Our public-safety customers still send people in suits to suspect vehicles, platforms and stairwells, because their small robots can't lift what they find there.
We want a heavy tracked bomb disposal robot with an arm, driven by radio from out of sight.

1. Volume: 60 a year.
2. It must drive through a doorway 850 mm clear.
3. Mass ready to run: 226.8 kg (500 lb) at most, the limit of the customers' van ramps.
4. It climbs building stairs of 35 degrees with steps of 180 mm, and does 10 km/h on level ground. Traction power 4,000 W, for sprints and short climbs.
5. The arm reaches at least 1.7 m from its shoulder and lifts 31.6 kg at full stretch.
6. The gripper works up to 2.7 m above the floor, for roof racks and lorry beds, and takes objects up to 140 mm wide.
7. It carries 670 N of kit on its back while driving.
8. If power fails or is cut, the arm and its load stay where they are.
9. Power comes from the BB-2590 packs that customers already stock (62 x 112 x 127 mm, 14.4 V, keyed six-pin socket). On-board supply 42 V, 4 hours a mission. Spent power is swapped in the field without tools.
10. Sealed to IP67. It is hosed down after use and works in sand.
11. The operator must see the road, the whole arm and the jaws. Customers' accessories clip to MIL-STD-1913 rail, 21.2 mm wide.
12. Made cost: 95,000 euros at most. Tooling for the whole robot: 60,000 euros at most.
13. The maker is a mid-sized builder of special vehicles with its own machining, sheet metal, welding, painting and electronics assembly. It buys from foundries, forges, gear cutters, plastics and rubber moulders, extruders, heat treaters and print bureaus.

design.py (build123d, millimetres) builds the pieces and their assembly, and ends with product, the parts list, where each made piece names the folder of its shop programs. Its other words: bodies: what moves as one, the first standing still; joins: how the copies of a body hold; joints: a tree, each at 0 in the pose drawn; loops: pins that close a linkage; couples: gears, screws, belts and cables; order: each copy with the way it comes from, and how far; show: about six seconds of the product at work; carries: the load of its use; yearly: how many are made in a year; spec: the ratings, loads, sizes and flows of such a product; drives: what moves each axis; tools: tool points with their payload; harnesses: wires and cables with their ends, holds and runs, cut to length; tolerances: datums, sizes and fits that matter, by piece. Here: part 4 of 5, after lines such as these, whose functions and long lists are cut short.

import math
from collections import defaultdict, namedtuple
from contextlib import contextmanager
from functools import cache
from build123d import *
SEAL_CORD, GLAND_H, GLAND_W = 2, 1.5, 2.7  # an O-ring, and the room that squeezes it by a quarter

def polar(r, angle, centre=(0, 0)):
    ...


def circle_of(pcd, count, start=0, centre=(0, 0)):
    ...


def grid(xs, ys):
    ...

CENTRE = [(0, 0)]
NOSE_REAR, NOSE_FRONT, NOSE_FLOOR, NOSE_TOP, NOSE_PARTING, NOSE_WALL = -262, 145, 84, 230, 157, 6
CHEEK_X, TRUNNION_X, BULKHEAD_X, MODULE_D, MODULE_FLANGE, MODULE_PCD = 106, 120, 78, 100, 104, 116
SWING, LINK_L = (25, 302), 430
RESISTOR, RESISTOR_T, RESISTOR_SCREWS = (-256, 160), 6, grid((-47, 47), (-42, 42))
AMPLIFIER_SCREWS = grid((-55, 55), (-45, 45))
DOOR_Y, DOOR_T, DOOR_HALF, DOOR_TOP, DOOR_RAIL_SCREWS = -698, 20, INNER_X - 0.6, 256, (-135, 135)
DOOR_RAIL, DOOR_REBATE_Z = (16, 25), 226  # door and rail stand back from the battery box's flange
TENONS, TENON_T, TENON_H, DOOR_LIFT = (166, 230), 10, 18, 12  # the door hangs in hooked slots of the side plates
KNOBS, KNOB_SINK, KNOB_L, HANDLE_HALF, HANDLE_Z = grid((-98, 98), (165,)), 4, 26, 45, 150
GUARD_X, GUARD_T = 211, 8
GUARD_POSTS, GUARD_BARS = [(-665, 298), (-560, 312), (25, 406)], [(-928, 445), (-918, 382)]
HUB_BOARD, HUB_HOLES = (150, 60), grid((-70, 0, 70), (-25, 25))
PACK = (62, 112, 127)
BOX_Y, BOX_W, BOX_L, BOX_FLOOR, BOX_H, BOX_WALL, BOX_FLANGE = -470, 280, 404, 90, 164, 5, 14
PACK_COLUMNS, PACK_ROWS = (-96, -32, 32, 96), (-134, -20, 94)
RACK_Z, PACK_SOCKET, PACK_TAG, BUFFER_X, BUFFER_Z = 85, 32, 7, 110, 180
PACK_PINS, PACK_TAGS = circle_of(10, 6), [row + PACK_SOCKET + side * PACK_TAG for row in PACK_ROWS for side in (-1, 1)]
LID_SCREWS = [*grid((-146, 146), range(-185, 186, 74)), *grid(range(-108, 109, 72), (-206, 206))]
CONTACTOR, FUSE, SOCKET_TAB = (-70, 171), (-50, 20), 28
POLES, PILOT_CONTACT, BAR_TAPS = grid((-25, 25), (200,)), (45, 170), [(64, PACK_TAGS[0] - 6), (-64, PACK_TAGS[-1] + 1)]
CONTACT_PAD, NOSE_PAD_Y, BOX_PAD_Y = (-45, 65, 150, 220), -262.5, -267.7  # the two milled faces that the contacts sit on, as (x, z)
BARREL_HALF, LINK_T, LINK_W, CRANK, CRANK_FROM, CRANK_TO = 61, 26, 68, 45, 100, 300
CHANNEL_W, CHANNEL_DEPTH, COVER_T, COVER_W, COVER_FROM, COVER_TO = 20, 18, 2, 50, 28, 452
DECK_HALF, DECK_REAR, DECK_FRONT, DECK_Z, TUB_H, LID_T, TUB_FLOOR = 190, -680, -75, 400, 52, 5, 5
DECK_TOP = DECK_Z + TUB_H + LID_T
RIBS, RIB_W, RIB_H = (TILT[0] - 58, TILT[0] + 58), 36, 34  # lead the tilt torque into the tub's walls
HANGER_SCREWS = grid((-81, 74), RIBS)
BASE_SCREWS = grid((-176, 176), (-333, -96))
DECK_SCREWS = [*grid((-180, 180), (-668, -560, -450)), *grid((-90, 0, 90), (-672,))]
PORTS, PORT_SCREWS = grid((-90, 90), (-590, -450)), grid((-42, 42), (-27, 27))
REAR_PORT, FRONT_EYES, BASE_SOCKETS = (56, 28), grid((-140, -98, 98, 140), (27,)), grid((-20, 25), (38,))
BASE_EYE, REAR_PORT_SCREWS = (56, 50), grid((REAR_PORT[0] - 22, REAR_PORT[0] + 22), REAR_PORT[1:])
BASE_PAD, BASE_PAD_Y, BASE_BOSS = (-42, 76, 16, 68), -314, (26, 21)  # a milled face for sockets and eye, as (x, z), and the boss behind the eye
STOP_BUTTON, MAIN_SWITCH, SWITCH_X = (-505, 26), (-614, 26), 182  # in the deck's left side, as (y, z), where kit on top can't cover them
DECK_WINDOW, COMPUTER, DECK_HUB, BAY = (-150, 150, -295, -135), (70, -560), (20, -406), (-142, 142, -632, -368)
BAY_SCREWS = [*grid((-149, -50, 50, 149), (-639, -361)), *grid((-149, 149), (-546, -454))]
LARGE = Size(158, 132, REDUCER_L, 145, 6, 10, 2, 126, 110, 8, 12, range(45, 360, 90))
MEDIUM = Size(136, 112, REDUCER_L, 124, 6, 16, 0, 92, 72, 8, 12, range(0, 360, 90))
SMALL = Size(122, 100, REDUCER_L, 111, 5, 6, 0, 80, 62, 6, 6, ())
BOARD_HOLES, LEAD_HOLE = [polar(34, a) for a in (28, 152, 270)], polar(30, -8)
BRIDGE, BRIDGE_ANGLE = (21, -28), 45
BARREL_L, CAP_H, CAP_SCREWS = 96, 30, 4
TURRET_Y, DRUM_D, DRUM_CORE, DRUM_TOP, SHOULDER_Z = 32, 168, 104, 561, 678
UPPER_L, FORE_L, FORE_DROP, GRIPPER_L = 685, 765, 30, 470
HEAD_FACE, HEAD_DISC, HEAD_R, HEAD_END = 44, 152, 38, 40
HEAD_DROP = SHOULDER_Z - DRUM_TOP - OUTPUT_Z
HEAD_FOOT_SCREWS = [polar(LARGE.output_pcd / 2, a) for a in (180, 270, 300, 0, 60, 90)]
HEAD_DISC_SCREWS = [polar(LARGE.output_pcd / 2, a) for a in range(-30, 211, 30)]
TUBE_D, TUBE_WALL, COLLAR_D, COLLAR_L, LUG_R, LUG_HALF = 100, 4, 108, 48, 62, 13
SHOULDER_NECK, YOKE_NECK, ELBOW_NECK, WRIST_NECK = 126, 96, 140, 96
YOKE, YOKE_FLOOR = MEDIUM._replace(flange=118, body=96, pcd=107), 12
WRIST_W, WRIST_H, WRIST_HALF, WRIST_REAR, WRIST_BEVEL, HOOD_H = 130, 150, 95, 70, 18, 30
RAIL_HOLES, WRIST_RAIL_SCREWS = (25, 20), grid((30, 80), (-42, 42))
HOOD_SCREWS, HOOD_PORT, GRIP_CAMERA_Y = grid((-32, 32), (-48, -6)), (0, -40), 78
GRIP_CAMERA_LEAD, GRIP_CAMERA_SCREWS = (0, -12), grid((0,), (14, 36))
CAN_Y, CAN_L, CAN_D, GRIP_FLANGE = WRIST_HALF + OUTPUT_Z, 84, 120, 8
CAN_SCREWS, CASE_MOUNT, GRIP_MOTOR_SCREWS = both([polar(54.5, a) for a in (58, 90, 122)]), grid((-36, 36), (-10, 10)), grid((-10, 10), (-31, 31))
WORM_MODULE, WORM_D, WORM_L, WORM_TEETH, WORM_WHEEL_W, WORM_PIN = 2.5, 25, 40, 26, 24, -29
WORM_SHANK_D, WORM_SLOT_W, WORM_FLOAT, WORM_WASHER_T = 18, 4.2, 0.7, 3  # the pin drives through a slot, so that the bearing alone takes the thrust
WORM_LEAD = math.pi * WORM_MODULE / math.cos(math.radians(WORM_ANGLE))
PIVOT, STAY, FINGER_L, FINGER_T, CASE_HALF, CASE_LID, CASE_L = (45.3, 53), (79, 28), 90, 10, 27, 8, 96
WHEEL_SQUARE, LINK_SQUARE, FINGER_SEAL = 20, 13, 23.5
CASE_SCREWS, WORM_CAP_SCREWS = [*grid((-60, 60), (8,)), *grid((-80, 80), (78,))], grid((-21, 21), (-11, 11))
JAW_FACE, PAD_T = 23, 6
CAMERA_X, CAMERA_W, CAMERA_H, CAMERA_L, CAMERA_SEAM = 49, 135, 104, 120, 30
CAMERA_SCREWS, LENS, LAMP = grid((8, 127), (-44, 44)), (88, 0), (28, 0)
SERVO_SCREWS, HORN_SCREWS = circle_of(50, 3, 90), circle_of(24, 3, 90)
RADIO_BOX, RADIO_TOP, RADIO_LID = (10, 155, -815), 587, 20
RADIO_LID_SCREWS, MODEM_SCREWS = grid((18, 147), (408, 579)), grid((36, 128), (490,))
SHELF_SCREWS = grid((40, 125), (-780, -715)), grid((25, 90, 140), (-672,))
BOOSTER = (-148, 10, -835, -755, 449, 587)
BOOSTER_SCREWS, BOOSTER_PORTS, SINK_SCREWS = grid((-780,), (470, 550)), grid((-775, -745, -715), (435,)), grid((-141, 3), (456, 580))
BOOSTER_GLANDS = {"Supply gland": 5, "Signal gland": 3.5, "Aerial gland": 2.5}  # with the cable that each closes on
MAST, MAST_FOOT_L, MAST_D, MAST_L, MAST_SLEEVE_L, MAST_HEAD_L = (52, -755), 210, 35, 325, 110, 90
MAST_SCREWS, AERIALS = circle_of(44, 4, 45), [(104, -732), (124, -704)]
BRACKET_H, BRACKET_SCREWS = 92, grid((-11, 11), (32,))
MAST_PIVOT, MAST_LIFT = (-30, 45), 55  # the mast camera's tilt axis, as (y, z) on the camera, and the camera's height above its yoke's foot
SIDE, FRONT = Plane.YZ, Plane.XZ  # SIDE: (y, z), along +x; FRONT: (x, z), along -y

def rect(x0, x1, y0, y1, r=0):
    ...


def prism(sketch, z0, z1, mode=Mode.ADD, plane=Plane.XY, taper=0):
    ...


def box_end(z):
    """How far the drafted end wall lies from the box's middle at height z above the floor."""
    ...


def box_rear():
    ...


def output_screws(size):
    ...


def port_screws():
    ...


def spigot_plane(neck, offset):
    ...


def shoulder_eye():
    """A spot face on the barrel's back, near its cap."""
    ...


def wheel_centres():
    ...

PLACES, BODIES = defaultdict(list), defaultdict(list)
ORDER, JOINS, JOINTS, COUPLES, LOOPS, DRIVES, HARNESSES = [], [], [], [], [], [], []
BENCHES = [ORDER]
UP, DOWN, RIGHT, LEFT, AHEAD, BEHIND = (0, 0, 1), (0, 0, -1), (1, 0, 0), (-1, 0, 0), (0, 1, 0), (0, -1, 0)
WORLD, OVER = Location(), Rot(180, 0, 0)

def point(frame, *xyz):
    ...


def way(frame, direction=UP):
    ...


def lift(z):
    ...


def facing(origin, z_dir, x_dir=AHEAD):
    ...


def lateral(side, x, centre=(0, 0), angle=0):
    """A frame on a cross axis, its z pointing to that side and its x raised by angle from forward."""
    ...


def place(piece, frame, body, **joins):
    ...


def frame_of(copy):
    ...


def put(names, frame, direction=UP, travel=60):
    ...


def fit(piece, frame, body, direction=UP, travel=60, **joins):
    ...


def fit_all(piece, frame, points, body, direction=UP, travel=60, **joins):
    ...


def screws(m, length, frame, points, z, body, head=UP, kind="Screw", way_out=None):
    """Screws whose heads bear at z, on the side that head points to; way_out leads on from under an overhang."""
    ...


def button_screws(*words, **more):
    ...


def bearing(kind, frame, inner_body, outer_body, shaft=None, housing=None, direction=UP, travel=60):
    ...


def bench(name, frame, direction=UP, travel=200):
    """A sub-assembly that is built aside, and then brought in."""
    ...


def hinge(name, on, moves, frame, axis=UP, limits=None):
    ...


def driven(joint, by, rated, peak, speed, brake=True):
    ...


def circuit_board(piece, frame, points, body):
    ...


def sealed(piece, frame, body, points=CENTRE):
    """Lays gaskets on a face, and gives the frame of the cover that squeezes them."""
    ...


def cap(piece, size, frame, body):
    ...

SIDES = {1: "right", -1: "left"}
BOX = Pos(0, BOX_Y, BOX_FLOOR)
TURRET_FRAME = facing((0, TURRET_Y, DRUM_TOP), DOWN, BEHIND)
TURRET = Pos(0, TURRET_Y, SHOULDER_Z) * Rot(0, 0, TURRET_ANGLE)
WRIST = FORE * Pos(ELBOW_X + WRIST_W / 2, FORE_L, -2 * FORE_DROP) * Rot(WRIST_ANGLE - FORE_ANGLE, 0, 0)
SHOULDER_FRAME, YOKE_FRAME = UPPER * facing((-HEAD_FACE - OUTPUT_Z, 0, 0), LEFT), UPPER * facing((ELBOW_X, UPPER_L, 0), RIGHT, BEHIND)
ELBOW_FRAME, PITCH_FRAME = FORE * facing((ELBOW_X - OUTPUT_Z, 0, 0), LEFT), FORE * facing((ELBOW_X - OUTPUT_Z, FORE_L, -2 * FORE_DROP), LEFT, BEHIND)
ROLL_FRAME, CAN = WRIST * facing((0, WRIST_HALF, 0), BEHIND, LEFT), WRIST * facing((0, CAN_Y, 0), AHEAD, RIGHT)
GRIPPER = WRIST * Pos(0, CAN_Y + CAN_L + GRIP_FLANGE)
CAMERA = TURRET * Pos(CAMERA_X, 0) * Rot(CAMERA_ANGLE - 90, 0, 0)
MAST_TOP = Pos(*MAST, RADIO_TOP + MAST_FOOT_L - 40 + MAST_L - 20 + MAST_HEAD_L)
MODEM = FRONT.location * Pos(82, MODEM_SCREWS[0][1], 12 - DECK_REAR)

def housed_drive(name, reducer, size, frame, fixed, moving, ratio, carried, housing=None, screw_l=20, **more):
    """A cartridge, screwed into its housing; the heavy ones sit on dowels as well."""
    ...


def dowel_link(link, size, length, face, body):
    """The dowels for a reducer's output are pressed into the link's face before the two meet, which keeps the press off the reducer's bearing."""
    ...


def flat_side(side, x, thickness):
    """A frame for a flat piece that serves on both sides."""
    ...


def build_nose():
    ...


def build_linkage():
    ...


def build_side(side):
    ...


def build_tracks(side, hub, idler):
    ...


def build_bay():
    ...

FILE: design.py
def build_battery():
    """Last of all, and without tools: the unit slides in, the door drops into its hooks, and the two knobs clamp both."""
    with bench("battery unit", WORLD, BEHIND, 720):
        floor, rear = BOX * lift(BOX_WALL), BOX * box_rear().location
        box = fit("Battery box", BOX, "chassis")
        fit("Battery handle", rear, "chassis")
        button_screws(5, 12, rear, grid((-HANDLE_HALF, HANDLE_HALF), (0,)), -BOX_WALL, "chassis", DOWN)
        pad, pilot = facing((0, BOX_PAD_Y, 0), AHEAD, LEFT), (-PILOT_CONTACT[0], PILOT_CONTACT[1])
        fit_all("Power pin", pad, POLES, "chassis")
        fit("Pilot socket", pad * Pos(*pilot), "chassis")
        fit_all("Contact seal", pad, [*POLES, pilot], "chassis", glue=box)
        fit("Contactor", floor * Pos(*CONTACTOR), "chassis", UP, 180)
        button_screws(4, 8, floor * Pos(*CONTACTOR), grid((-37, 37), (0,)), 3, "chassis")
        fit("Pack rack", BOX * lift(RACK_Z), "chassis", UP, 100, glue=box)
        fit_all("Battery pack", floor, grid(PACK_COLUMNS, PACK_ROWS), "chassis", UP, 180)
        top = floor * lift(PACK[2])
        with bench("contact plate", WORLD, UP, 60):
            with bench("bus bars", WORLD):  # soldered in a jig, before the plastic plate is bonded on
                plus, last_plugs = fit("End bar", top * Pos(0, PACK_TAGS[0]) * Rot(0, 0, 180), "chassis"), []
                bars = [plus]
                for x in PACK_COLUMNS:
                    pack_plug = fit("Pack plug", top * Pos(x, PACK_ROWS[0] + PACK_SOCKET), "chassis", DOWN, 20, solder=plus)
                    for tag, row in zip(PACK_TAGS[1::2], PACK_ROWS[1:]):
                        bars.append(fit("Series bar", top * Pos(x, tag), "chassis", UP, 20, solder=pack_plug))
                        pack_plug = fit("Pack plug", top * Pos(x, row + PACK_SOCKET), "chassis", DOWN, 20, solder=bars[-1])
                    last_plugs.append(pack_plug)
                bars.append(fit("End bar", top * Pos(0, PACK_TAGS[-1]), "chassis", UP, 20))
                JOINS.extend([bars[-1], pack_plug, "solder"] for pack_plug in last_plugs)
            plate = fit("Contact plate", top * lift(1.5), "chassis")
            JOINS.extend([plate, bar, "glue"] for bar in bars)
            feet = grid((FUSE[0] - 18, FUSE[0] + 18), FUSE[1:])
            fit_all("Fuse insert", top * lift(6.5), feet, "chassis", press=plate)  # melted in
            fit("Main fuse", top * Pos(*FUSE, 6.5), "chassis")
            button_screws(4, 8, top, feet, 10.5, "chassis")
            for x, y in grid((-105, 125), PACK_ROWS):
                fit("Pack pad", top * facing((x, y, 6.5), LEFT, UP), "chassis", RIGHT, glue=plate)
        lid = BOX * lift(BOX_H)
        fit("Battery gasket", lid, "chassis", UP, 15)
        fit("Battery lid", lid, "chassis")
        button_screws(5, 10, lid, LID_SCREWS, 3, "chassis")
    with bench("door", WORLD):
        fit("Rear door", FRONT.location * lift(-DOOR_Y - DOOR_T), "chassis")
        fit("Door rail", SIDE.location * Pos(DOOR_Y + DOOR_RAIL[0] / 2, DOOR_TOP + DOOR_RAIL[1] / 2), "chassis", AHEAD)
        button_screws(6, 35, WORLD, grid(DOOR_RAIL_SCREWS, (DOOR_Y + DOOR_RAIL[0] / 2,)), DOOR_TOP + DOOR_RAIL[1], "chassis")
    ORDER[-1] = {"put": ["@door"], "path": [[0, 0, DOOR_LIFT], [0, -60, 0]]}
    fit_all("Battery knob", FRONT.location * lift(box_end(KNOBS[0][1] + 5) - BOX_Y), KNOBS, "chassis")

def build_guard():
    for side, out in ((1, UP), (-1, DOWN)):
        fit("Guard plate", flat_side(side, GUARD_X, GUARD_T), "chassis", out)
        if side > 0:
            fit_all("Guard bar", SIDE.location * lift(-GUARD_X), GUARD_BARS, "chassis", DOWN)
        button_screws(8, 20, SIDE.location, GUARD_POSTS + GUARD_BARS, side * (GUARD_X + GUARD_T), "chassis", out)


def camera_servo(name, frame, turned_frame, fixed, moving, limits):
    fit("O-ring 39x2", frame * lift(-GLAND_W / 2), fixed, UP, 10)
    servo = put([place("Camera servo", frame, fixed), place("Camera servo output", turned_frame, moving)], frame)
    button_screws(4, 10, frame, SERVO_SCREWS, 3, fixed)
    hinge(name, fixed, moving, frame, UP, limits)
    driven(name, servo, 3, 6, 60, False)


def build_deck():
    tub, lid = lift(DECK_Z), lift(DECK_Z + TUB_H)
    with bench("deck", WORLD, UP, 60):
        fit("Deck tub", tub, "deck")
        for piece, (y, z) in (("Stop button", STOP_BUTTON), ("Main switch", MAIN_SWITCH)):
            panel = lateral(-1, SWITCH_X, (y, DECK_Z + z))
            fit(piece, panel, "deck")
            fit("Stop button nut", panel * lift(-5), "deck", DOWN)
        circuit_board("Hub board", tub * Pos(*DECK_HUB, TUB_FLOOR), HUB_HOLES, "deck")
        fit("Computer", tub * Pos(*COMPUTER, TUB_FLOOR), "deck")
        button_screws(4, 8, tub * Pos(*COMPUTER), AMPLIFIER_SCREWS, TUB_FLOOR + 3, "deck")
        front = facing((0, DECK_FRONT, DECK_Z), AHEAD, LEFT)
        fit_all("Drive camera", front, FRONT_EYES[::3], "deck")
        fit_all("Payload socket", front, FRONT_EYES[1:3], "deck")
        fit("Radio shelf", tub * lift(-8), "deck", DOWN)
        stern = FRONT.location * Pos(0, DECK_Z, -DECK_REAR)
        with bench("radio box", WORLD, BEHIND, 30):
            fit("Radio box", WORLD, "deck")
            fit("O-ring 24x2", stern * Pos(*REAR_PORT, 0.75), "deck", DOWN, 10)
        screws(6, 20, stern, REAR_PORT_SCREWS, 12, "deck")
        button_screws(8, 20, tub, SHELF_SCREWS[0] + SHELF_SCREWS[1], -8, "deck", DOWN)
    screws(10, 55, tub, HANGER_SCREWS, RIB_H, "deck")
    foot = Pos(*MAST, RADIO_TOP)
    with bench("mast", WORLD, UP, 60):
        base = fit("Mast foot", foot, "deck")
        fit("O-ring 54x2", foot * lift(GLAND_H / 2), "deck", DOWN, 10)
        tube = fit("Mast tube", foot * lift(MAST_FOOT_L - 40), "deck", glue=base)
        fit("Mast sleeve", MAST_TOP * lift(-MAST_HEAD_L - MAST_SLEEVE_L), "deck", UP, 140, glue=tube)
        fit("Mast head", MAST_TOP * lift(-MAST_HEAD_L), "deck", glue=tube)
        camera_servo("mast pan", MAST_TOP, MAST_TOP, "deck", "mast camera", [-170, 170])
        fit("Mast bracket", MAST_TOP * lift(9), "mast camera")
        screws(4, 12, MAST_TOP, HORN_SCREWS, 15, "mast camera")
        perch = MAST_TOP * lift(9 + BRACKET_H)
        tilting = put([place("Mast yoke", perch, "mast camera"), place("Mast camera", perch * lift(MAST_LIFT), "mast view")], perch)
        hinge("mast tilt", "mast camera", "mast view", perch * Pos(0, MAST_PIVOT[0], MAST_PIVOT[1] + MAST_LIFT), RIGHT, [-25, 60])
        driven("mast tilt", tilting, 1.5, 3, 30, False)
        button_screws(5, 12, MAST_TOP, BRACKET_SCREWS, 3 + BRACKET_H, "mast camera", DOWN)
    screws(6, 25, foot, MAST_SCREWS, -12, "deck", DOWN)
    fit_all("Aerial", lift(RADIO_TOP), AERIALS, "deck")
    for gland, port in zip(BOOSTER_GLANDS, BOOSTER_PORTS):
        fit(gland, facing((RADIO_BOX[0], *port), LEFT), "deck", UP, 20)
    fit("Radio booster", WORLD, "deck", LEFT)
    screws(6, 16, SIDE.location, BOOSTER_SCREWS, RADIO_BOX[0] + 6, "deck")
    sink, rear = FRONT.location * lift(-BOOSTER[2]), FRONT.location * lift(-RADIO_BOX[2] - RADIO_LID)
    fit("Heat sink", sink, "deck")
    screws(4, 12, sink, SINK_SCREWS, 5, "deck")
    fit("Radio modem", MODEM, "deck", UP, 120)
    button_screws(4, 8, MODEM, grid((-46, 46), (0,)), 3, "deck")
    rear = sealed("Radio gasket", rear, "deck")
    fit("Radio lid", rear, "deck")
    screws(4, 20, rear, RADIO_LID_SCREWS, 12, "deck")
    fit("Deck lid", lid, "deck")
    button_screws(5, 12, lid, DECK_SCREWS, LID_T, "deck")
    bay = sealed("Bay gasket", lift(DECK_TOP), "deck")
    fit("Bay cover", bay, "deck")
    button_screws(4, 10, bay, BAY_SCREWS, LID_T, "deck")
    ports = sealed("Port gasket", bay * lift(LID_T), "deck", PORTS)
    fit_all("Port cover", ports, PORTS, "deck")
    button_screws(4, 8, ports, port_screws(), 3, "deck")


def arm_link(body, tube_piece, first, second):
    """Two housings (piece, frame, neck, offset, angle of the collar's lugs), bonded and screwed into the ends of a tube."""
    ends = [frame * spigot_plane(neck, offset).location * Rot(0, 0, lugs) for _, frame, neck, offset, lugs in (first, second)]
    tube = fit(tube_piece, ends[0], body)
    for (piece, frame, *_), end in zip((first, second), ends):
        fit("Tube collar", end, body, DOWN)
        fit(piece, frame, body, LEFT, glue=tube)
        screws(5, 25, end * FRONT.location, [(LUG_R, COLLAR_L / 2)], LUG_HALF, body)
        for angle in range(45, 360, 90):
            button_screws(6, 16, end * Rot(0, 0, angle) * SIDE.location, [(0, COLLAR_L / 2)], COLLAR_D / 2, body)


def build_gripper():
    fit("Gripper can", CAN, "gripper")
    screws(6, 20, CAN, output_screws(SMALL), 7.5, "gripper")
    circuit_board("Joint board", CAN * lift(14), BOARD_HOLES, "gripper")
    flange, axis = CAN * lift(CAN_L), GRIPPER * facing((0, PIVOT[1], 0), AHEAD, DOWN)
    with bench("gripper", CAN, UP, 80):
        case = fit("Gripper case", GRIPPER, "gripper")
        fit_all("Finger bush", GRIPPER * Rot(0, 180, 0), wheel_centres(), "gripper", DOWN, press=case)
        wheels = {}
        for side, hand in SIDES.items():
            pivot = GRIPPER * Pos(side * PIVOT[0], PIVOT[1])
            with bench(f"{hand} worm wheel", pivot, UP, 70):
                fit("Finger shaft", pivot, f"{hand} finger")
                wheels[side] = fit("Worm wheel", pivot * Rot(0, 0, 90 / WORM_TEETH), f"{hand} finger")
                BENCHES[-1].append({"put": [place("O-ring 15x1.5", pivot * lift(z), f"{hand} finger") for z in (-FINGER_SEAL, FINGER_SEAL)], "in_place": "opened"})
        with bench("worm", axis, UP, 90):
            worm = fit("Worm", axis, "worm")
            bearing("3202", axis * lift(CASE_L - PIVOT[1] - 15.9), "worm", "gripper")
            fit("Worm washer", axis * lift(CASE_L - PIVOT[1]), "worm")
            button_screws(6, 12, axis, CENTRE, CASE_L - PIVOT[1] + WORM_WASHER_T, "worm")
        BENCHES[-1][-1].update(lead=round(WORM_LEAD, 4), at=point(axis, 0, 0, 0))  # screwed in between the two throats
        nose = GRIPPER * facing((0, CASE_L, 0), AHEAD, RIGHT)
        fit("Worm cap", nose, "gripper")
        button_screws(5, 12, nose, WORM_CAP_SCREWS, 5, "gripper")
        fit("Gripper flange", flange, "gripper", DOWN)
        screws(6, 16, flange, CASE_MOUNT, 0, "gripper", DOWN)
        motor = put([place("Grip motor", flange, "gripper"), place("Grip motor shaft", axis * lift(-PIVOT[1] - GRIP_FLANGE), "worm")], flange, DOWN)
        button_screws(4, 10, flange, GRIP_MOTOR_SCREWS, -3, "gripper", DOWN)
        fit("Worm pin", axis * Pos(-WORM_SHANK_D / 2, 0, WORM_PIN) * SIDE.location, "worm", DOWN, 40, press=motor[1])
        lid = GRIPPER * lift(CASE_HALF - CASE_LID)
        with bench("gripper lid", lid, UP, 50):
            fit_all("Finger bush", GRIPPER, wheel_centres(), "gripper", DOWN, press=fit("Gripper lid", lid, "gripper"))
        screws(5, 12, lid, CASE_SCREWS, 3, "gripper")
        for side, hand in SIDES.items():
            half = GRIPPER * Rot(0, 90 - 90 * side, 0)
            finger, stay, jaw = (f"{hand} {word}" for word in ("finger", "stay", "jaw"))
            knuckle = half * Pos(PIVOT[0], PIVOT[1] + FINGER_L)
            for s, out in ((1, UP), (-1, DOWN)):
                pin = lift(s * (CASE_HALF + 12)) * (WORLD if s > 0 else OVER)
                fit("Finger link", half * Pos(*PIVOT, s * (CASE_HALF + 1 + FINGER_T / 2)), finger, out)
                fit("Washer M6", half * Pos(*PIVOT, -s) * pin, finger)
                button_screws(6, 12, half, [PIVOT], s * (CASE_HALF + 12.6), finger, out)
                fit("Stay link", half * Pos(*STAY, s * (CASE_HALF + 6)), f"{stay} {s:+}", out)
                fit("Finger pin", half * Pos(*STAY) * pin, "gripper")
                if s > 0:
                    with bench(jaw, knuckle, AHEAD, 60):
                        fit("Jaw pad", knuckle * Pos(-JAW_FACE, 0), jaw, LEFT, glue=fit("Jaw", knuckle, jaw))
                put([place("Finger pin", half * Pos(x, y + FINGER_L) * pin, jaw) for x, y in (PIVOT, STAY)], half, out)
                hinge(f"{stay} {s:+}", "gripper", f"{stay} {s:+}", half * Pos(*STAY, s * (CASE_HALF + 6)), DOWN)
                LOOPS.append({"between": [f"{stay} {s:+}", jaw], "at": point(half, STAY[0], STAY[1] + FINGER_L, s * (CASE_HALF + 6)), "axis": way(half)})
            hinge("grip" if side > 0 else finger, "gripper", finger, half * Pos(*PIVOT), DOWN, [-10.4, 45])
            hinge(jaw, finger, jaw, knuckle, DOWN)
    screws(5, 16, flange, CAN_SCREWS, GRIP_FLANGE, "gripper")
    hinge("worm", "gripper", "worm", axis * lift(CASE_L - PIVOT[1] - 8))
    COUPLES.append({"follows": "worm", "drive": "grip", "ratio": -WORM_TEETH, "between": [worm, wheels[1]]})
    COUPLES.append({"follows": "left finger", "drive": "worm", "ratio": -1 / WORM_TEETH, "between": [wheels[-1], worm]})
    driven("grip", motor, 118, 295, 9)


def build_arm():
    base = lift(DECK_TOP)
    with bench("arm base", WORLD, UP, 80):
        fit("Arm base", base, "deck")
        turret = housed_drive("turret", "Large", LARGE, TURRET_FRAME, "deck", "turret", 3000, TURRET, "Arm base-1", endless=True)
        cap("Large cap", LARGE, TURRET_FRAME * lift(DRUM_TOP - DECK_TOP), "deck")
        pad = base * FRONT.location * lift(-BASE_PAD_Y)
        fit_all("Payload socket", pad, BASE_SOCKETS, "deck")
        fit("Base eye bolt", pad * Pos(*BASE_EYE) * Rot(0, 0, 90), "deck")  # upright, so that a sling pulls in the ring's plane
    screws(12, 40, base, BASE_SCREWS, 11, "deck")
    with bench("turret head", TURRET, UP, 60):
        head = fit("Turret head", TURRET, "turret")
        for face in (lift(-HEAD_DROP), SIDE.location * lift(-HEAD_FACE)):
            dowel_link(head, LARGE, 20, TURRET * face * OVER, "turret")
    screws(8, 20, TURRET, HEAD_FOOT_SCREWS, 7.5 - HEAD_DROP, "turret")
    with bench("upper arm", SHOULDER_FRAME, UP, 40):
        arm_link("upper arm", "Upper tube", ("Shoulder housing", SHOULDER_FRAME, SHOULDER_NECK, 0, 180), ("Elbow yoke", YOKE_FRAME, YOKE_NECK, 0, 180))
        dowel_link("Elbow yoke-1", MEDIUM, 20, YOKE_FRAME * OVER, "upper arm")
        shoulder = housed_drive("shoulder", "Large", LARGE, SHOULDER_FRAME, "upper arm", "turret", 3000, TURRET * SIDE.location, "Shoulder housing-1")
        fit("Eye bolt", SHOULDER_FRAME * shoulder_eye().location, "upper arm")
    screws(8, 20, TURRET * SIDE.location, HEAD_DISC_SCREWS, 7.5 - HEAD_FACE, "turret")
    with bench("forearm", ELBOW_FRAME, UP, 40):
        arm_link("forearm", "Fore tube", ("Elbow housing", ELBOW_FRAME, ELBOW_NECK, FORE_DROP, 0), ("Wrist housing", PITCH_FRAME, WRIST_NECK, FORE_DROP, 180))
        elbow = housed_drive("elbow", "Medium", MEDIUM, ELBOW_FRAME, "forearm", "upper arm", 1700, YOKE_FRAME)
        pitch = housed_drive("wrist pitch", "Small", SMALL, PITCH_FRAME, "forearm", "wrist", 1200, WRIST * SIDE.location, motor="Wrist motor")
    screws(8, 25, YOKE_FRAME, output_screws(MEDIUM), YOKE_FLOOR, "upper arm")
    flank = WRIST * SIDE.location
    fit("Wrist body", WRIST, "wrist", RIGHT, 30)
    screws(6, 25, flank, output_screws(SMALL), 11 - WRIST_W / 2, "wrist")
    roll = housed_drive("wrist roll", "Small", SMALL, ROLL_FRAME, "wrist", "gripper", 1200, CAN, motor="Wrist motor", endless=True)
    build_gripper()
    hood = WRIST * lift(WRIST_H / 2)
    fit("Hood gasket", hood, "wrist", UP, 15)
    with bench("hood", hood, UP, 40):
        fit("Wrist hood", hood, "wrist")
        perch = hood * Pos(0, GRIP_CAMERA_Y, HOOD_H)
        fit("O-ring 14x2", perch * Pos(*GRIP_CAMERA_LEAD, -GLAND_H / 2), "wrist", UP, 10)
        fit("Gripper camera", perch, "wrist")
        screws(5, 16, perch, GRIP_CAMERA_SCREWS, -8, "wrist", DOWN)
    screws(5, 25, hood, HOOD_SCREWS, 16, "wrist")
    fit("Wrist plug", flank * lift(WRIST_W / 2), "wrist", press="Wrist body-1")
    fit("Wrist cover", flank * lift(WRIST_W / 2), "wrist")
    fit_all("Long rail", flank * lift(WRIST_W / 2 + 3), [(y + RAIL_HOLES[0], z) for y, z in WRIST_RAIL_SCREWS[:2]], "wrist")
    screws(4, 12, flank, WRIST_RAIL_SCREWS, WRIST_W / 2 + 6, "wrist")
    cap("Wrist cap", SMALL, ROLL_FRAME * lift(WRIST_HALF + WRIST_REAR), "wrist")
    for piece, size, frame, body in (("Large cap", LARGE, SHOULDER_FRAME, "upper arm"), ("Yoke cap", YOKE, YOKE_FRAME, "upper arm"), ("Elbow cap", MEDIUM, ELBOW_FRAME, "forearm"),
                                     ("Small cap", SMALL, PITCH_FRAME, "forearm")):
        cap(piece, size, frame * lift(BARREL_L), body)
    camera_servo("camera tilt", TURRET * SIDE.location * lift(HEAD_END), CAMERA * SIDE.location * lift(-9), "turret", "turret camera", [-100, 80])
    fit("Camera housing", CAMERA, "turret camera", RIGHT)
    screws(4, 12, CAMERA * SIDE.location, HORN_SCREWS, 5, "turret camera", way_out=(0, 70, 0))
    face = sealed("Camera gasket", CAMERA * lift(CAMERA_SEAM), "turret camera") * lift(-CAMERA_SEAM)
    with bench("camera face", face, UP, 60):
        fit("Camera face", face, "turret camera")
        for piece, seal, centre, points in (("Zoom camera", "O-ring 57x2", LENS, circle_of(68, 4, 45)), ("Camera lamp", "O-ring 23x2", LAMP, grid((0,), (-24, 24)))):
            fit(seal, face * Pos(*centre, (CAMERA_L - GLAND_W) / 2), "turret camera", UP, 10)
            fit(piece, face * Pos(*centre, CAMERA_L / 2), "turret camera", UP, 90)
            screws(3, 8, face * Pos(*centre), points, CAMERA_L / 2 + 4, "turret camera")
    screws(4, 20, face, CAMERA_SCREWS, CAMERA_SEAM + 12, "turret camera")
    rail = CAMERA * SIDE.location * Pos(0, CAMERA_SEAM - 14, CAMERA_W)
    fit("Short rail", rail, "turret camera")
    screws(4, 8, rail, grid((-RAIL_HOLES[1], RAIL_HOLES[1]), (0,)), 3, "turret camera")
    hinge("turret", "deck", "turret", TURRET_FRAME, DOWN)
    hinge("shoulder", "turret", "upper arm", SHOULDER_FRAME, DOWN, [-150, 60])
    hinge("elbow", "upper arm", "forearm", ELBOW_FRAME, DOWN, [-20, 250])  # the fold ends where the wrist nears the shoulder, 15 degrees short of flat
    hinge("wrist pitch", "forearm", "wrist", PITCH_FRAME, DOWN, [-132, 108])
    hinge("wrist roll", "wrist", "gripper", ROLL_FRAME, DOWN)
    for drive, *rating in ((turret, 700, 1500, 15), (shoulder, 1200, 1800, 15), (elbow, 650, 1100, 25), (pitch, 200, 400, 30), (roll, 100, 250, 60)):
        driven(drive.name, (drive.stator, drive.rotor), *rating)
    return turret, shoulder, elbow, pitch, roll


FLIPPER_DRIVE = build_nose()
LINK_DRIVES = build_linkage()
HUBS = {side: build_side(side) for side in SIDES}
build_bay()
for track_side in SIDES:
    build_tracks(track_side, *HUBS[track_side])
build_deck()
ARM_DRIVES = build_arm()
build_guard()
build_battery()


# ---------------------------------------------------------------- wiring
# 42 V: twelve packs (four strings of three) > 80 A slow fuse > contactor > blind-mate pins > fuse block: 50 A to each track amplifier (48 A) and 40 A to the
# nose's power board, in silicone wire that bears 75 and 65 A. The computer keeps the sum at 80 A, but for seconds.
# The power board fuses flipper, swing, tilt and arm at 15 A each (two pairs of AWG18), and the deck's electronics at 7.5 A; the arm's joints share 14 A.
# Stop circuit: 2 A fuse > pilot contact > power board > trunk > hub > main switch > stop button, and back the same way as RUN to the contactor's coil.
# RUN also goes to the safe torque off input of each amplifier and to the reset of each joint board. Opening the circuit, or drawing the battery, so shuts every bridge
# and drops every spring brake, whatever is left on the bus, and leaves the pins dead.
# For the second that the contactor waits, RUN precharges the amplifiers through a 25 ohm PTC, which shuts itself off on a fault. All else hangs behind the power board's
# soft-start switch, which closes 2 s after RUN.
# Each track motor has an amplifier, with a phase cable and a cable for brake and encoder, and CAN and RUN from the power board. Above 54 V its chopper burns up to 880 W in the braking resistor.
# A track motor takes 57 A a phase at its rated torque and 83 A at the track's peak. Its amplifier is limited to 60 A, and 90 A for 3 s; the phases, in silicone wire
# that bears 75 A, end in ferrules marked U, V and W in its 76 A screw terminals.
# The trunk runs through the linkage to the deck's hub, and the arm's bus from there through turret, slip ring, shoulder, elbow, wrist pitch, wrist roll and slip ring to the gripper.
# Each joint board drives its motor (J3, 12.8 A, 20 A peak) and brake (J4), and makes 12 V for its gates and 3.3 V for its encoder (J5).
# Ethernet (100BASE-T1) is point to point: each of the hub's eight 2 A ports (drive cameras, payload sockets, turret camera, radio) has its own pair to the computer's switch.
# The arm's pair carries only the gripper camera's balanced video, from J6 of the roll board to the computer. The radio passes power on to booster and mast.
# Beside the drives' supply, CAN and Ethernet run as twisted pairs and the video as a screened one, earthed at the hub; the light leads are twisted whole.
# Through the joints the wires are fine-stranded and untied, and lie straight in the middle of the travel.
BUS_NETS, DRIVE_NETS, PORT_NETS = "+42V +42V CANH VID+ RUN GND GND CANL VID- SCREEN", "+42V +42V CANH - RUN GND GND CANL - -", "+42V GND CANH CANL ETH+ ETH-"
TRUNK_NETS, ENCODER_NETS = "ARM ARM CANH +42V STOP TILT TILT GND GND CANL GND RUN GND GND", "+3V3 GND SCK MISO MOSI CS"
COMPUTER_NETS = " ".join(["+42V GND", *(f"ETH+_J{k} ETH-_J{k}" for k in (10, 8, 6, 4)), "VID+ VID-", *(f"ETH+_J{k} ETH-_J{k}" for k in (5, 7, 9, 11)), "CANH CANL"])
POWER = {"+42V": "red", "ARM": "red", "TILT": "red", "GND": "black", "U": "yellow", "V": "green", "W": "blue", "BRAKE": "brown"}
SIGNALS = {"+3V3": "orange", "CANH": "yellow", "CANL": "green", "ETH+": "white", "ETH-": "blue", "VID+": "white", "VID-": "grey", "STOP": "violet", "RUN": "orange",
           "SCK": "yellow", "MISO": "green", "MOSI": "blue", "CS": "white", "SCREEN": "black"}
PAIRS = {"CANH CANL": ("2xAWG28 PTFE flex twisted pair, torsion robot cable", 1.5), "ETH+ ETH-": ("2xAWG28 PTFE flex twisted pair, torsion robot cable", 1.5),
         "VID+ VID- SCREEN": ("2xAWG30 PTFE flex screened twisted pair, torsion robot cable", 1.5)}
Loom = namedtuple("Loom", "nets size amps paired", defaults=[False])
BUS, DRIVE, TRUNK = (Loom(nets, "AWG18 PTFE flex", 7, True) for nets in (BUS_NETS, DRIVE_NETS, TRUNK_NETS))
PORT, NETWORK, VIDEO = Loom(PORT_NETS, "AWG24 PTFE", 1.5), Loom("+42V GND - - ETH+ ETH-", "AWG26 PTFE flex", 0.6), Loom("+42V GND VID+ VID-", "AWG26 PTFE", 0.2)
PHASES, BRAKE, ENCODER = Loom("U V W", "AWG16 PTFE", 12.8), Loom("+42V BRAKE", "AWG26 PTFE", 0.12), Loom(ENCODER_NETS, "AWG26 PTFE", 0.1)
TRACK_PHASES, TRACK_FEEDBACK = Loom("U V W", "10 mm2 silicone", 60), Loom(f"{ENCODER_NETS} +42V BRAKE", "AWG26 PTFE", 0.3)
CAN_BUS, PILOT = Loom("CANH CANL GND RUN", "AWG26 PTFE", 0.1), Loom("STOP RUN", "AWG26 PTFE", 0.1)
BRAKING = Loom("+42V BRAKE", "AWG18 silicone", 6)
AMPLIFIER_TERMINALS = {"pitch": 10, "amps": 76, "mm2": 16}  # screw terminals for supply and phases
Plug = namedtuple("Plug", "use kind x y angle nets")
PLUGS = {
    "Joint board": {
        "J1": Plug("bus, through the joint", "Micro-Fit", -35, 0, 90, BUS_NETS),
        "J2": Plug("bus, along the link", "Micro-Fit", 9.5, 34, 0, BUS_NETS),
        "J3": Plug("motor", "MR30", *BRIDGE, BRIDGE_ANGLE - 90, PHASES.nets),
        "J4": Plug("brake", "PH2", 33, 5, 90, "AUX BRAKE"),
        "J5": Plug("encoder", "GH6", -19, 36, 30, ENCODER_NETS),
        "J6": Plug("camera", "PH4", 26, 28, -45, VIDEO.nets.replace("+42V", "AUX"))},
    "Power board": {
        "J1": Plug("battery", "XT90", 0, 14, 0, "GND BATTERY"),
        "J2": Plug("flipper", "Micro-Fit", -43.5, 18, 180, DRIVE_NETS.replace("+42V", "FLIPPER")),
        "J3": Plug("swing", "Micro-Fit", -42.5, -18, 0, DRIVE_NETS.replace("+42V", "SWING")),
        "J4": Plug("trunk", "Micro-Fit 14", -18, -18, 0, TRUNK_NETS.replace("+42V", "DECK")),
        "J5": Plug("left amplifier", "XH4", 15, -18, 0, CAN_BUS.nets),
        "J6": Plug("right amplifier", "XH4", 55, -18, 0, CAN_BUS.nets),
        "J7": Plug("pilot", "XH2", 35, -18, 0, PILOT.nets)},
    "Hub board": {
        "J1": Plug("trunk", "Micro-Fit 14", -65, 0, 270, TRUNK_NETS),
        "J2": Plug("arm", "Micro-Fit", -43.5, 18, 180, BUS_NETS.replace("+42V", "ARM").replace("SCREEN", "GND")),
        "J3": Plug("tilt", "Micro-Fit", -40.5, -18, 0, DRIVE_NETS.replace("+42V", "TILT")),
        **{f"J{k}": Plug("port", "XH6", x, y, 180 * (y > 0), f"+42V_J{k} GND CANH CANL ETH+_J{k} ETH-_J{k}") for k, (x, y) in enumerate(grid((-16, 15, 35, 55), (18, -18)), 4)},
        "J12": Plug("computer", "PHD22", 69, 0, 270, COMPUTER_NETS.replace("+42V", "+42V_J12")),
        "J13": Plug("stop", "XH2", -58, -21, 0, PILOT.nets)},
}
POWER_BOARD, HUB, GRIPPER_BOARD = "Power board-1", "Hub board-1", f"Joint board-{len(PLACES['Joint board'])}"


def led(frame, *points):
    return [point(frame, *p) for p in points]


def terminal(copy, by, at, out, row=None, **more):
    """An end on a bought unit, in that unit's coordinates."""
    frame = frame_of(copy)
    return {"on": copy, "by": by, "at": point(frame, *at), "out": way(frame, out), **({"row": way(frame, row)} if row else {}), **more}


def pigtail(copy, at, out, count, pitch):
    """The wires that a unit comes with, which leave it in a ring."""
    mouth = frame_of(copy) * Plane(at, z_dir=out).location
    return terminal(copy, "lead", at, out, pins={str(k): point(mouth, *p, 0) for k, p in enumerate(circle_of(pitch / math.sin(math.pi / count), count), 1)})


def side_lead(copy, r, angle, z, count, pitch=1):
    return pigtail(copy, (*polar(r, angle), z), (*polar(1, angle), 0), count, pitch)


def plug_of(end):
    return PLUGS[end["board"].rpartition("-")[0]][end["ref"]]


def plug(board, ref, **more):
    end = {"board": board, "ref": ref, "keyed": "numbered sleeve and lead length", **more}
    return end | {"amps": BUS.amps} if plug_of(end).kind.startswith("Micro-Fit") else end  # with contacts for AWG18


def threaded_plug(board, ref):
    return plug(board, ref, fitted_in_place=True)


def make_tie_mount():
    with BuildPart() as part:
        prism(rect(-9.5, 9.5, -9.5, 9.5, 1.5), 0, 1)
        prism(rect(-3, 3, 1, 3) - rect(-1.6, 1.6, 1, 2.2), -2.5, 2.5, plane=FRONT)
    return part.part


def steps_with(copy, steps):
    """The list of steps that puts a copy, and where in it."""
    for k, step in enumerate(steps):
        if found := (steps, k) if copy in step.get("put", ()) else steps_with(copy, step.get("steps", ())):
            return found


def tied(copy, frame, at, along, normal=UP, d=4.6, way_out=(0, 0, 70)):
    """A cable tie on a mount that is bonded to the copy as soon as this is there."""
    seat_frame = frame * facing(at, normal, along)
    mount = place("Tie mount", seat_frame, next(body for body, members in BODIES.items() if copy in members), glue=copy)
    steps, k = steps_with(copy, ORDER)
    steps.insert(k + 1, {"put": [mount], "path": [way(seat_frame, (0, 0, 8)), way(seat_frame, way_out)]})
    return {"tie": mount, "at": point(seat_frame, 0, 0, 3.1 + d / 2), "along": way(seat_frame, RIGHT)}


def bushed(drive):
    return {"by": drive.bush, "at": point(drive.frame, 0, 0, -16), "along": way(drive.frame)}


def conductors(loom, ends, a, b, skip=0):
    """A dash is a board's pin without a wire; units number only the wires that they take. Each board has its own names for the nets."""
    listed, cores, insulation = [], defaultdict(list), loom.size.partition(" ")[2]
    for count, (pin, net) in enumerate(((pin, net) for pin, net in enumerate(loom.nets.split(), 1) if net != "-"), 1):
        name = ">".join(dict.fromkeys(plug_of(ends[e]).nets.split()[pin - 1] if "board" in ends[e] else net for e in (a, b)))
        pins = [str(pin if "board" in ends[e] else count + skip * (e == a)) for e in (a, b)]
        if pair := next((pair for pair in PAIRS if loom.paired and net in pair.split()), None):
            cores[pair].append([name, *pins, SIGNALS[net], 0.1])
        else:
            wire = (f"{loom.size} {POWER[net]}", loom.amps) if net in POWER else (f"AWG26 {insulation} {SIGNALS[net.partition('_')[0]]}", 0.1)
            listed.append([name, f"{a}.{pins[0]}", f"{b}.{pins[1]}", *wire])
    return {"wires": listed, "cables": [{"kind": PAIRS[pair][0], "d": PAIRS[pair][1], "from": a, "to": b, "cores": own} for pair, own in cores.items()]}


def harness(name, after, ends, runs, holds=None, **laid):
    HARNESSES.append({"name": name, "after": after, "ends": ends, "holds": holds or {}, "runs": runs, **{kind: own for kind, own in laid.items() if own}})


def lead(name, after, loom, first, *route, cover=None):
    """A harness with two ends; the route lists free lengths, points and holds, and last the far end."""
    ends, holds = {"a": first, "b": route[-1]}, {f"h{k}": stop for k, stop in enumerate(route[:-1]) if isinstance(stop, dict)}
    via = ["a", *(f"h{k}" if f"h{k}" in holds else stop for k, stop in enumerate(route[:-1])), "b"]
    laid = conductors(loom, ends, "a", "b") if isinstance(loom, Loom) else {"cables": [{**loom, "from": "a", "to": "b"}]}
    harness(name, after, ends, [{"via": via, "cover": cover} if cover else via], holds, **laid)


def bus(name, after, *route, loom=BUS, cover=None):
    lead(f"{name} bus", after, loom, *route, cover=cover)


def wire_cartridge(drive):
    name, back, board = drive.name.capitalize(), drive.back, drive.board
    lead(f"{name} phases", board, PHASES, pigtail(drive.stator, (*LEAD_HOLE, 27), UP, 3, 2.1), 80, *led(back, (*LEAD_HOLE, 60), (26, -16, 75)), threaded_plug(board, "J3"))
    lead(f"{name} brake", board, BRAKE, side_lead(drive.brake, 23, 32, 12.5, 2), 34, *led(back, (26, 16, 56), (30, 11, 63)), plug(board, "J4"))
    lead(f"{name} encoder", board, ENCODER, side_lead(drive.encoder, 23, 105, 3, 6), 33, *led(back, (-9, 30, 59), (-14, 34, 64)), plug(board, "J5"))
    if drive.rings:
        loom, count = (BUS, 10) if drive.name == "turret" else (DRIVE, 7)
        lead(f"{name} slip ring", board, loom, side_lead(drive.rings[0], 13, 180, 24, count, 1.8), 36, *led(back, (-30, 0, 77)), plug(board, "J1"))

def wire_battery():
    last, top = "@contact plate", BOX_H - 9
    plus, minus = Loom("+42V", "AWG6 silicone", 80), Loom("GND", "AWG6 silicone", 80)
    bars = [terminal("Contact plate-1", "solder", (*tap, 0), UP, on=f"End bar-{k}") for k, tap in enumerate(BAR_TAPS, 1)]
    fuse = [terminal("Main fuse-1", "ring M5", (0, 22 * s, 14), (0, s, 0), UP) for s in (-1, 1)]
    switch = [terminal("Contactor-1", "ring M5", (17 * s, 0, 65), (s, 0, 0), UP) for s in (-1, 1)]
    pins = [terminal(f"Power pin-{k}", "screw", (0, 0, -12), DOWN) for k in (1, 2)]
    on_plate = lambda x, y, along, d: tied("Contact plate-1", frame_of("Contact plate-1"), (x, y, 5), along, d=d)
    lead("Pack to fuse", last, plus, bars[0], 110, *led(BOX, (44, -114, top)), on_plate(-20, -96, (-1, 1, 0), 7.2), 96, *led(BOX, (-47, -55, top - 5)), fuse[0])
    lead("Fuse to contactor", last, plus, fuse[1], 80, on_plate(-80, 122, (-1, 2, 0), 7.2), 155, *led(BOX, (-98, 156, 145), (-120, 168, 128), (-126, 171, 95)), switch[0])
    lead("Contactor to pin", "Contactor-1", plus, switch[1], 105, *led(BOX, (0, 163, 80), (20, 163, 102)), pins[0])
    lead("Pack to pin", last, minus, bars[1], 125, *led(BOX, (-50, 145, top), (-34, 159, 135), (-27, 165, 116)), pins[1])
    ends = {"fuse": terminal("Main fuse-1", "lead", (12, 0, 8), RIGHT), "pilot": pigtail("Pilot socket-1", (0, 0, -14), DOWN, 2, 1.5),
            "coil": pigtail("Contactor-1", (30, 0, 40), RIGHT, 2, 1.5), "minus": terminal("Power pin-2", "screw", (0, -7, -12), DOWN)}
    runs = [["fuse", 60, *led(BOX, (-15, 22, 143)), "tie"], ["fork", 65, *led(BOX, (14, 176, 84), (36, 173, 80)), "pilot"],
            ["tie", 150, *led(BOX, (5, 148, 142), (5, 160, 125)), "fork"], ["fork", 95, *led(BOX, (0, 178, 55)), "coil"], ["fork", 55, *led(BOX, (-8, 174, 88), (-22, 174, 98)), "minus"]]
    harness("Coil circuit", last, ends, runs, {"tie": on_plate(0, 50, AHEAD, 2.3), "fork": {"at": point(BOX, 3, 180, 100), "along": DOWN}},
            wires=[["STOP", "fuse.1", "pilot.1", "AWG22 PTFE violet", 0.1], ["RUN", "pilot.2", "coil.1", "AWG22 PTFE orange", 0.1], ["GND", "coil.2", "minus.1", "AWG22 PTFE black", 0.1]])


def supply_lead(name, way_x, size, amps, load, runs, holds=None):
    """A pair from one way of the return block and of the fuse block."""
    ends = {pole: terminal(block, "screw", (way_x, 15, 9), AHEAD) for pole, block in (("minus", "Return block-1"), ("plus", "Fuse block-1"))} | {"load": load}
    harness(f"{name} supply", "Amplifier-2", ends, runs, holds,
            wires=[["GND", "minus.1", "load.1", f"{size} silicone black", amps], ["+42V>BATTERY" if "board" in load else "+42V", "plus.1", "load.2", f"{size} silicone red", amps]])


def wire_chassis():
    last, nose = "Amplifier-2", "Chassis nose-1"
    supply_lead("Power board", 0, "8 mm2", 40, plug(POWER_BOARD, "J1"), [[pole, 105, (side * 20, -194, 196), "load"] for pole, side in (("minus", -1), ("plus", 1))])
    lead("Pilot", last, PILOT, pigtail("Pilot pin-1", (0, 0, -12), DOWN, 2, 1), 80, (42, -236, 160), (36, -226, 132), plug(POWER_BOARD, "J7"), cover="twisted")
    for k, (side, hand) in enumerate(SIDES.items(), 1):
        name, motor = hand.title(), f"Track motor-{k}"
        socket = lambda by, y, z: terminal(f"Amplifier-{k}", by, (60, y * side, z), RIGHT, AHEAD)
        outward = lambda *points: led(WORLD, *((side * x, y, z) for x, y, z in points))
        on_wall = lambda z, d: tied(nose, WORLD, (side * 108, NOSE_REAR + 8, z), (side, 0, 0), AHEAD, d, (90, 0, 0))
        far, near = ("minus", "plus")[::side]
        runs = [[far, 128, *outward((-4, -200, 216 + 6 * side), (28, -184, 218), (60, -190, 208)), "fork"], [near, 65, *outward((48, -202, 208)), "fork"],
                {"via": ["fork", 225, *outward((150, -210, 181), (185, -218, 181), (205, -255, 182)), "load"], "cover": "ties"}]
        supply_lead(f"{name} amplifier", 14 * side, "10 mm2", 48, socket("screw", 22, 36) | AMPLIFIER_TERMINALS, runs, {"fork": {"at": (88 * side, -198, 200), "along": (side, 0, 0)}})
        lead(f"{name} track phases", last, TRACK_PHASES, side_lead(motor, 49, 180, 30, 3, 6.6), 120, *outward((72, -205, 156)), on_wall(154, 13.5), 205,
             *outward((165, -214, 156), (198, -230, 152)), socket("ferrule", -8, 36) | AMPLIFIER_TERMINALS, cover="ties")
        lead(f"{name} track feedback", last, TRACK_FEEDBACK, side_lead(motor, 40, 180, 61, 8), 155, *outward((24, -180, 172), (65, -225, 174)), on_wall(174, 3.6), 170,
             *outward((162, -231, 168), (184, -250, 172)), socket("JST XH 8", 18, 15), cover="braid")
        lead(f"{name} amplifier bus", last, CAN_BUS, plug(POWER_BOARD, "J6" if side > 0 else "J5"), 250 if side > 0 else 300, *outward((70, -238, 135), (162, -222, 145), (184, -250, 142)),
             socket("JST XH 4", -18, 15), cover="twisted")
        lead(f"{name} braking resistor", last, BRAKING, pigtail(f"Braking resistor-{k}", (20, -25 * side, -RESISTOR_T), DOWN, 2, 3), 175,
             *outward((228, -215, 128), (222, -245, 112), (210, -290, 122)), socket("XT30", -31, 36), cover="twisted")
    bus("Flipper", "@flipper drive", plug(POWER_BOARD, "J2"), 80, *led(WORLD, (-34, -178, 128), (-15, -165, 112)),
        tied(nose, WORLD, (-5, -140, NOSE_FLOOR + NOSE_WALL), AHEAD, way_out=(-100, 0, 220)), 95, tied(nose, WORLD, (-5, -50, NOSE_FLOOR + NOSE_WALL), AHEAD, way_out=(-230, 0, 200)), 215,
        *led(FLIPPER_DRIVE.back, (75, -50, 20), (50, -22, 55), (40, 0, 76), (18, 28, 78)), plug(FLIPPER_DRIVE.board, "J2"), loom=DRIVE, cover="ties")


def wire_linkage():
    nose, (swing, tilt) = "Chassis nose-1", LINK_DRIVES
    arm, bed = frame_of("Cable arm-1"), LINK_T - CHANNEL_DEPTH
    in_channel, mounted = lambda x, z: tied("Cable arm-1", arm, (x, 0, z), RIGHT, d=6.9), {"after": "Swing trunnion-1"}

    def up_the_cheek(angle, reach, d, aside):
        """Two ties on a line toward the swing axis, then a bow into the trunnion's bore, aside from its middle."""
        far, near = (tied(nose, WORLD, (-CHEEK_X - 10, *polar(r, angle, SWING)), (0, *polar(-1, angle)), LEFT, d) | mounted for r in (reach, 98))
        bore = polar(aside, angle + 90, SWING)
        return [far, reach - 97, near], [(x, *polar(r, angle, bore)) for x, r in ((-133, 66), (-143, 38), (-149, 16), (-130, 0), (-80, 0))]

    ties, bow = up_the_cheek(200, 150, 4.6, -4.5)
    bus("Swing", "Swing trunnion-1", threaded_plug(POWER_BOARD, "J3"), 240, (-57, -222, 130), (-100, -204, 128), (-122, -180, 160), (-122, -160, 212), *ties, 240, *bow,
        *led(swing.back, (-6, 0, 92), (-20, 0, 83)), plug(swing.board, "J1", after="@swing drive"), loom=DRIVE)
    ties, bow = up_the_cheek(213, 132, 6.9, 3)
    lead("Trunk", "Cable arm-1", TRUNK, threaded_plug(POWER_BOARD, "J4") | mounted, 275, (-30, -210, 136), (-90, -186, 120), (-120, -166, 150), (-122, -148, 196), *ties, 300, *bow,
         *led(swing.back, (6, 0, 86), (22, 0, 78), (39, 0, 85), (45, 0, 100), (58, 0, 109)), in_channel(84, bed), 265,
         *led(arm, (200, 0, bed + 30), (300, 0, bed + CRANK + 7)), in_channel(340, bed + CRANK), 315,
         *led(arm, (400, 0, 65), (421, 0, 62), (LINK_L + 1, 0, 48), (LINK_L, 0, 28)), *led(tilt.back, (14, 0, 108), (60, 0, 107), (84, 0, 106)), (-80, -388, 438), (-86, -360, 441),
         tied("Deck tub-1", WORLD, (-60, RIBS[1], DECK_Z + RIB_H), RIGHT, d=6.9) | {"after": "@deck"}, 85, (-46, -360, 444), (-45, -392, 447), threaded_plug(HUB, "J1") | {"after": "@deck"})
    bus("Tilt", "@deck", plug(tilt.board, "J2", after="@tilt drive"), 200, *led(tilt.back, (16, 24, 82), (36, 4, 97), (60, 0, 99), (88, 0, 99)), (-64, -414, 440), (-44, -424, 450),
        threaded_plug(HUB, "J3"), loom=DRIVE, cover="ties")


def in_tub(x, y, d=2.7):
    return tied("Deck tub-1", WORLD, (x, y, DECK_Z + (RIB_H if y in RIBS else TUB_FLOOR)), AHEAD, d=d)


def wire_deck():
    back = lambda copy: terminal(copy, "JST PH 6", (0, 0, -32), DOWN, RIGHT)
    for name, ref, *route in (
            ("Left drive camera", "J4", 137, (2, -368, 438), (-6, -325, 437), in_tub(-25, -280), 155, in_tub(-125, -180), 80, back("Drive camera-2")),
            ("Left payload", "J6", 132, (33, -368, 438), (26, -325, 437), in_tub(20, -280), 155, in_tub(-80, -180), 80, back("Payload socket-2")),
            ("Right payload", "J8", 132, (55, -368, 438), (54, -325, 437), in_tub(52, -280), 115, in_tub(88, -180), 80, back("Payload socket-1")),
            ("Right drive camera", "J10", 136, (84, -370, 438), (95, -325, 437), in_tub(100, -280), 110, in_tub(130, -180), 80, back("Drive camera-1")),
            ("Left arm payload", "J5", 95, (10, -405, 442), in_tub(12, RIBS[1]), 265, (-4, -225, 445), (-6, -200, 462), (-16, -215, 490), back("Payload socket-3")),
            ("Right arm payload", "J7", 95, (41, -405, 442), in_tub(42, RIBS[1]), 265, (18, -225, 445), (16, -200, 462), (23, -215, 490), back("Payload socket-4"))):
        lead(name, "@deck", PORT, plug(HUB, ref), *route, cover="twisted")
    lead("Computer", "@deck", PORT._replace(nets=COMPUTER_NETS), plug(HUB, "J12"), 75, (94, -424, 442), in_tub(100, RIBS[0], 5), 65,
         terminal("Computer-1", "JST PHD 2x11", (30, 38, 22), AHEAD, RIGHT), cover="twisted")
    switch = lambda copy: terminal(copy, "screw", (0, 0, -20), DOWN, AHEAD, pitch=8)
    harness("Stop circuit", "@deck", {"hub": plug(HUB, "J13"), "main": switch("Main switch-1"), "stop": switch("Stop button-1")},
            [["hub", 50, (-40, -438, 438), "tie", 136, (-50, -505, 430), (-72, -545, 425), "fork", 88, (-138, -603, 425), "main"], ["fork", 88, (-138, -516, 425), "stop"]],
            {"tie": in_tub(-42, RIBS[0], 2.3), "fork": {"at": (-105, -560, 424), "along": LEFT}},
            wires=[["STOP", "hub.1", "main.1", "AWG22 PTFE violet", 0.1], ["ON", "main.2", "stop.1", "AWG22 PTFE white", 0.1], ["RUN", "stop.2", "hub.2", "AWG22 PTFE orange", 0.1]])
    last, coax = "Radio modem-1", {"kind": "coax RG316", "d": 2.5, "amps": 0.1}
    modem = lambda by, x, y, **more: terminal(last, by, (x, y, 28), UP, RIGHT, **more)
    lead("Radio", last, PORT, plug(HUB, "J9"), 172, (48, -442, 438), (28, -484, 437), in_tub(-5, -560), 290,
         (5, -625, 415), (50, -650, 427), (56, -690, 428), (66, -745, 438), (78, -752, 460), modem("JST XH 6", 0, -26), cover="twisted")
    lead("Mast", last, NETWORK, pigtail("Camera servo-1", (0, 0, -24), DOWN, 4, 1), 655, (*MAST, 900), (*MAST, RADIO_TOP - 20), (56, -750, 525), modem("JST PH 4", -24, 24), cover="twisted")
    lead("Mast camera", "Mast yoke-1", {"kind": "4x0.14 screened cable", "d": 4, "amps": 0.25}, terminal("Camera servo output-1", "lead", (0, 0, 9), UP), 65,
         terminal("Mast yoke-1", "M8 4", (0, -6, 0), DOWN))
    aerials = [terminal(f"Aerial-{k}", "lead", (0, 0, -14), DOWN) for k in (1, 2)]
    lead("Aerial 2", last, coax, aerials[1], 160, (124, -722, 554), (120, -772, 548), (116, -774, 520), modem("SMA", 32, 24, keyed="band on its sleeve"))
    # The booster lies between the modem's transmitting port and the first aerial; its three cables hang in loops outside the radio box
    from_modem = lambda by, x, y, length, z: (modem(by, x, y, fitted_in_place=True), length, point(MODEM, x - 4, y - 22, z))
    for (y, z), gland, (name, cable, by, x, loop, *start) in zip(BOOSTER_PORTS, BOOSTER_GLANDS, (
            ("Booster supply", {"kind": "4x0.34 cable", "amps": 0.8}, "M8 4", -60, 134, *from_modem("M8 4", 24, -4, 170, 99)),
            ("Booster signal", {"kind": "coax", "amps": 0.1}, "SMA", -85, 175, *from_modem("SMA", -24, -2, 120, 69)),
            ("Aerial 1", coax, "SMA", -115, 215, aerials[0], 300, (104, -750, 552), (104, -784, 520), (104, -778, 460), (92, -735, 442), (60, -716, 440)))):
        socket_y, grip = min(y - 20, BOOSTER[3] - 10), {"by": f"{gland}-1", "at": (RADIO_BOX[0] - 12, y, z), "along": LEFT}
        lead(name, last, cable | {"d": BOOSTER_GLANDS[gland]}, *start, (30, y, z), grip, loop, (x / 2 - 15, y - 5, 395), (x + 5, socket_y + 8, 378),
             terminal("Radio booster-1", by, (x - 15, socket_y, BOOSTER[4]), DOWN, keyed="band on its sleeve", fitted_in_place=name == "Aerial 1"))


def wire_arm():
    turret, shoulder, elbow, pitch, roll = ARM_DRIVES
    through = lambda drive: [175, *led(drive.back, (0, 0, 0), (0, 0, 60), (-17.5, 0, 81))]
    to_neck = lambda drive: led(drive.back, (14, 31, 77), (30, 21, 79), (42.5, 8, 68), (43, 4, 48), (56, 2, 28))
    inline = lambda out, other: {"by": "Micro-Fit 2x5", "body": "deck", "at": [-14, -135, 484], "out": out, "row": RIGHT, "mates": other, "amps": BUS.amps}

    def potted(copy, neck, offset):
        return {"by": "glue", "on": copy, "at": point(frame_of(copy), neck + 20, offset, BARREL_L / 2 - 33.5), "along": way(frame_of(copy), RIGHT), "after": copy}

    bus("Arm", "@deck", plug(HUB, "J2"), 60, (-24, -374, 447), in_tub(-30, RIBS[1], 4.9), 230, (-22, -215, 441), (-15, -186, 460), (-14, -170, 480), inline(BEHIND, "Turret bus.a"), cover="ties")
    bus("Turret", "@turret drive", inline(AHEAD, "Arm bus.b"), 190, *led(turret.back, (100, 4, 43), (70, 3, 44), (54, 9, 56), (35, 22, 78), (16, 31, 78)), plug(turret.board, "J2"),
        cover="ties")
    coupling = lambda out, other: {"by": "JST SM 4", "body": "deck", "at": [10, -135, 484], "out": out, "row": RIGHT, "mates": other}
    lead("Turret camera port", "@deck", NETWORK, plug(HUB, "J11"), 110, (80, -405, 446), in_tub(112, RIBS[1], 2.1), 260, (60, -230, 445), (12, -186, 460), (10, -170, 480),
         coupling(BEHIND, "Turret camera feed.a"), cover="twisted")
    lead("Turret camera feed", "@turret drive", NETWORK, coupling(AHEAD, "Turret camera port.b"), 160, *led(turret.back, (100, -8, 43), (70, -7, 44), (54, -5, 58), (36, -3, 72)),
         side_lead(turret.rings[0], 13, 0, 12, 4), cover="twisted")
    ends = {"ring": pigtail(turret.rings[1], (0, 0, 4), DOWN, 14, 1.8), "bus": threaded_plug(shoulder.board, "J1"),
            "servo": terminal("Camera servo-2", "JST GH 4", (0, 8, -24), DOWN, RIGHT, fitted_in_place=True)}
    runs = [["ring", 116, "turret", 47, "fork", 95, *led(TURRET, (-6, 0, -15), (-22, 0, -1)), "shoulder", *through(shoulder), "bus"],
            ["fork", 95, *led(TURRET, (4, 8, -20), (-8, 10, 0), (-4, 4, 10)), "servo"]]
    onward, aside = conductors(BUS, ends, "ring", "bus"), conductors(NETWORK._replace(paired=True), ends, "ring", "servo", 10)
    harness("Shoulder bus", "@upper arm", ends, runs, {"turret": bushed(turret), "fork": {"at": point(TURRET, 0, 0, -55), "along": UP}, "shoulder": bushed(shoulder)},
            **{kind: onward[kind] + aside[kind] for kind in onward})
    bus("Elbow", "@forearm", plug(shoulder.board, "J2"), 215, *to_neck(shoulder), potted("Shoulder housing-1", SHOULDER_NECK, 0), 435, potted("Elbow yoke-1", YOKE_NECK, 0), 150,
        *led(YOKE_FRAME, (60, 0, 30), (22, 0, 36), (2, 0, 18)), bushed(elbow), *through(elbow), threaded_plug(elbow.board, "J1"))
    bus("Forearm", "@forearm", plug(elbow.board, "J2"), 235, *to_neck(elbow), potted("Elbow housing-1", ELBOW_NECK, FORE_DROP), 500, potted("Wrist housing-1", WRIST_NECK, FORE_DROP), 195,
        *to_neck(pitch)[::-1], threaded_plug(pitch.board, "J2"), cover="ties")
    bus("Wrist", "@wrist roll drive", plug(roll.board, "J2"), 105, *led(roll.back, (12, 32, 80), (27, 22, 87), (40, 6, 73), (52, 0, 62)), bushed(pitch), *through(pitch),
        threaded_plug(pitch.board, "J1"))
    bus("Gripper", GRIPPER_BOARD, pigtail(roll.rings[1], (0, 0, 4), DOWN, 7, 1.8), 116, bushed(roll), 110,
        *led(CAN, (-2, 1, 16), (-12, 5, 26), (-24, 11, 28), (-31, 18, 42), (-34, 10, 54)), threaded_plug(GRIPPER_BOARD, "J1"), loom=DRIVE, cover="ties")
    lead("Grip phases", GRIPPER_BOARD, PHASES._replace(size="AWG20 PTFE", amps=3), side_lead("Grip motor-1", 22.5, 0, -42, 3, 1.6), 95,
         *led(CAN, (37, 0, 52), (36, -12, 72), (26, -26, 62)), plug(GRIPPER_BOARD, "J3"))
    lead("Grip encoder", GRIPPER_BOARD, ENCODER, side_lead("Grip motor-1", 22.5, 75, -44, 6), 100, *led(CAN, (10, 36, 52), (-3, 38, 70), (-17, 36, 55)), plug(GRIPPER_BOARD, "J5"))
    lead("Gripper camera", "@hood", VIDEO, pigtail("Gripper camera-1", (*GRIP_CAMERA_LEAD, 0), DOWN, 4, 1), 286, *led(WRIST, (0, 58, 88), (0, -28, 86), (*HOOD_PORT, 68)),
         *led(roll.back, (4, -36, 102), (25, -10, 102), (36, 16, 92), (31, 27, 72)), plug(roll.board, "J6", after=roll.board), cover="twisted")
    zoom = lambda by, y: terminal("Zoom camera-1", by, (-10, y, -72), DOWN, AHEAD)
    lead("Zoom camera", "Camera housing-1", NETWORK, pigtail("Camera servo output-2", (0, 0, 9), UP, 4, 1), 140, *led(CAMERA, (18, 0, 0), (35, -28, -20), (62, -20, -42)),
         zoom("JST PH 4", -8), cover="twisted")
    lead("Lamp", "Camera lamp-1", Loom("+42V GND", "AWG26 PTFE", 0.2), pigtail("Camera lamp-1", (0, 0, -14), DOWN, 2, 1), 120, *led(CAMERA, (42, 8, 5), (62, 10, -32)), zoom("JST PH 2", 10))


for cartridge in (FLIPPER_DRIVE, *LINK_DRIVES, *ARM_DRIVES):
    wire_cartridge(cartridge)
wire_battery()
wire_chassis()
wire_linkage()
wire_deck()
wire_arm()
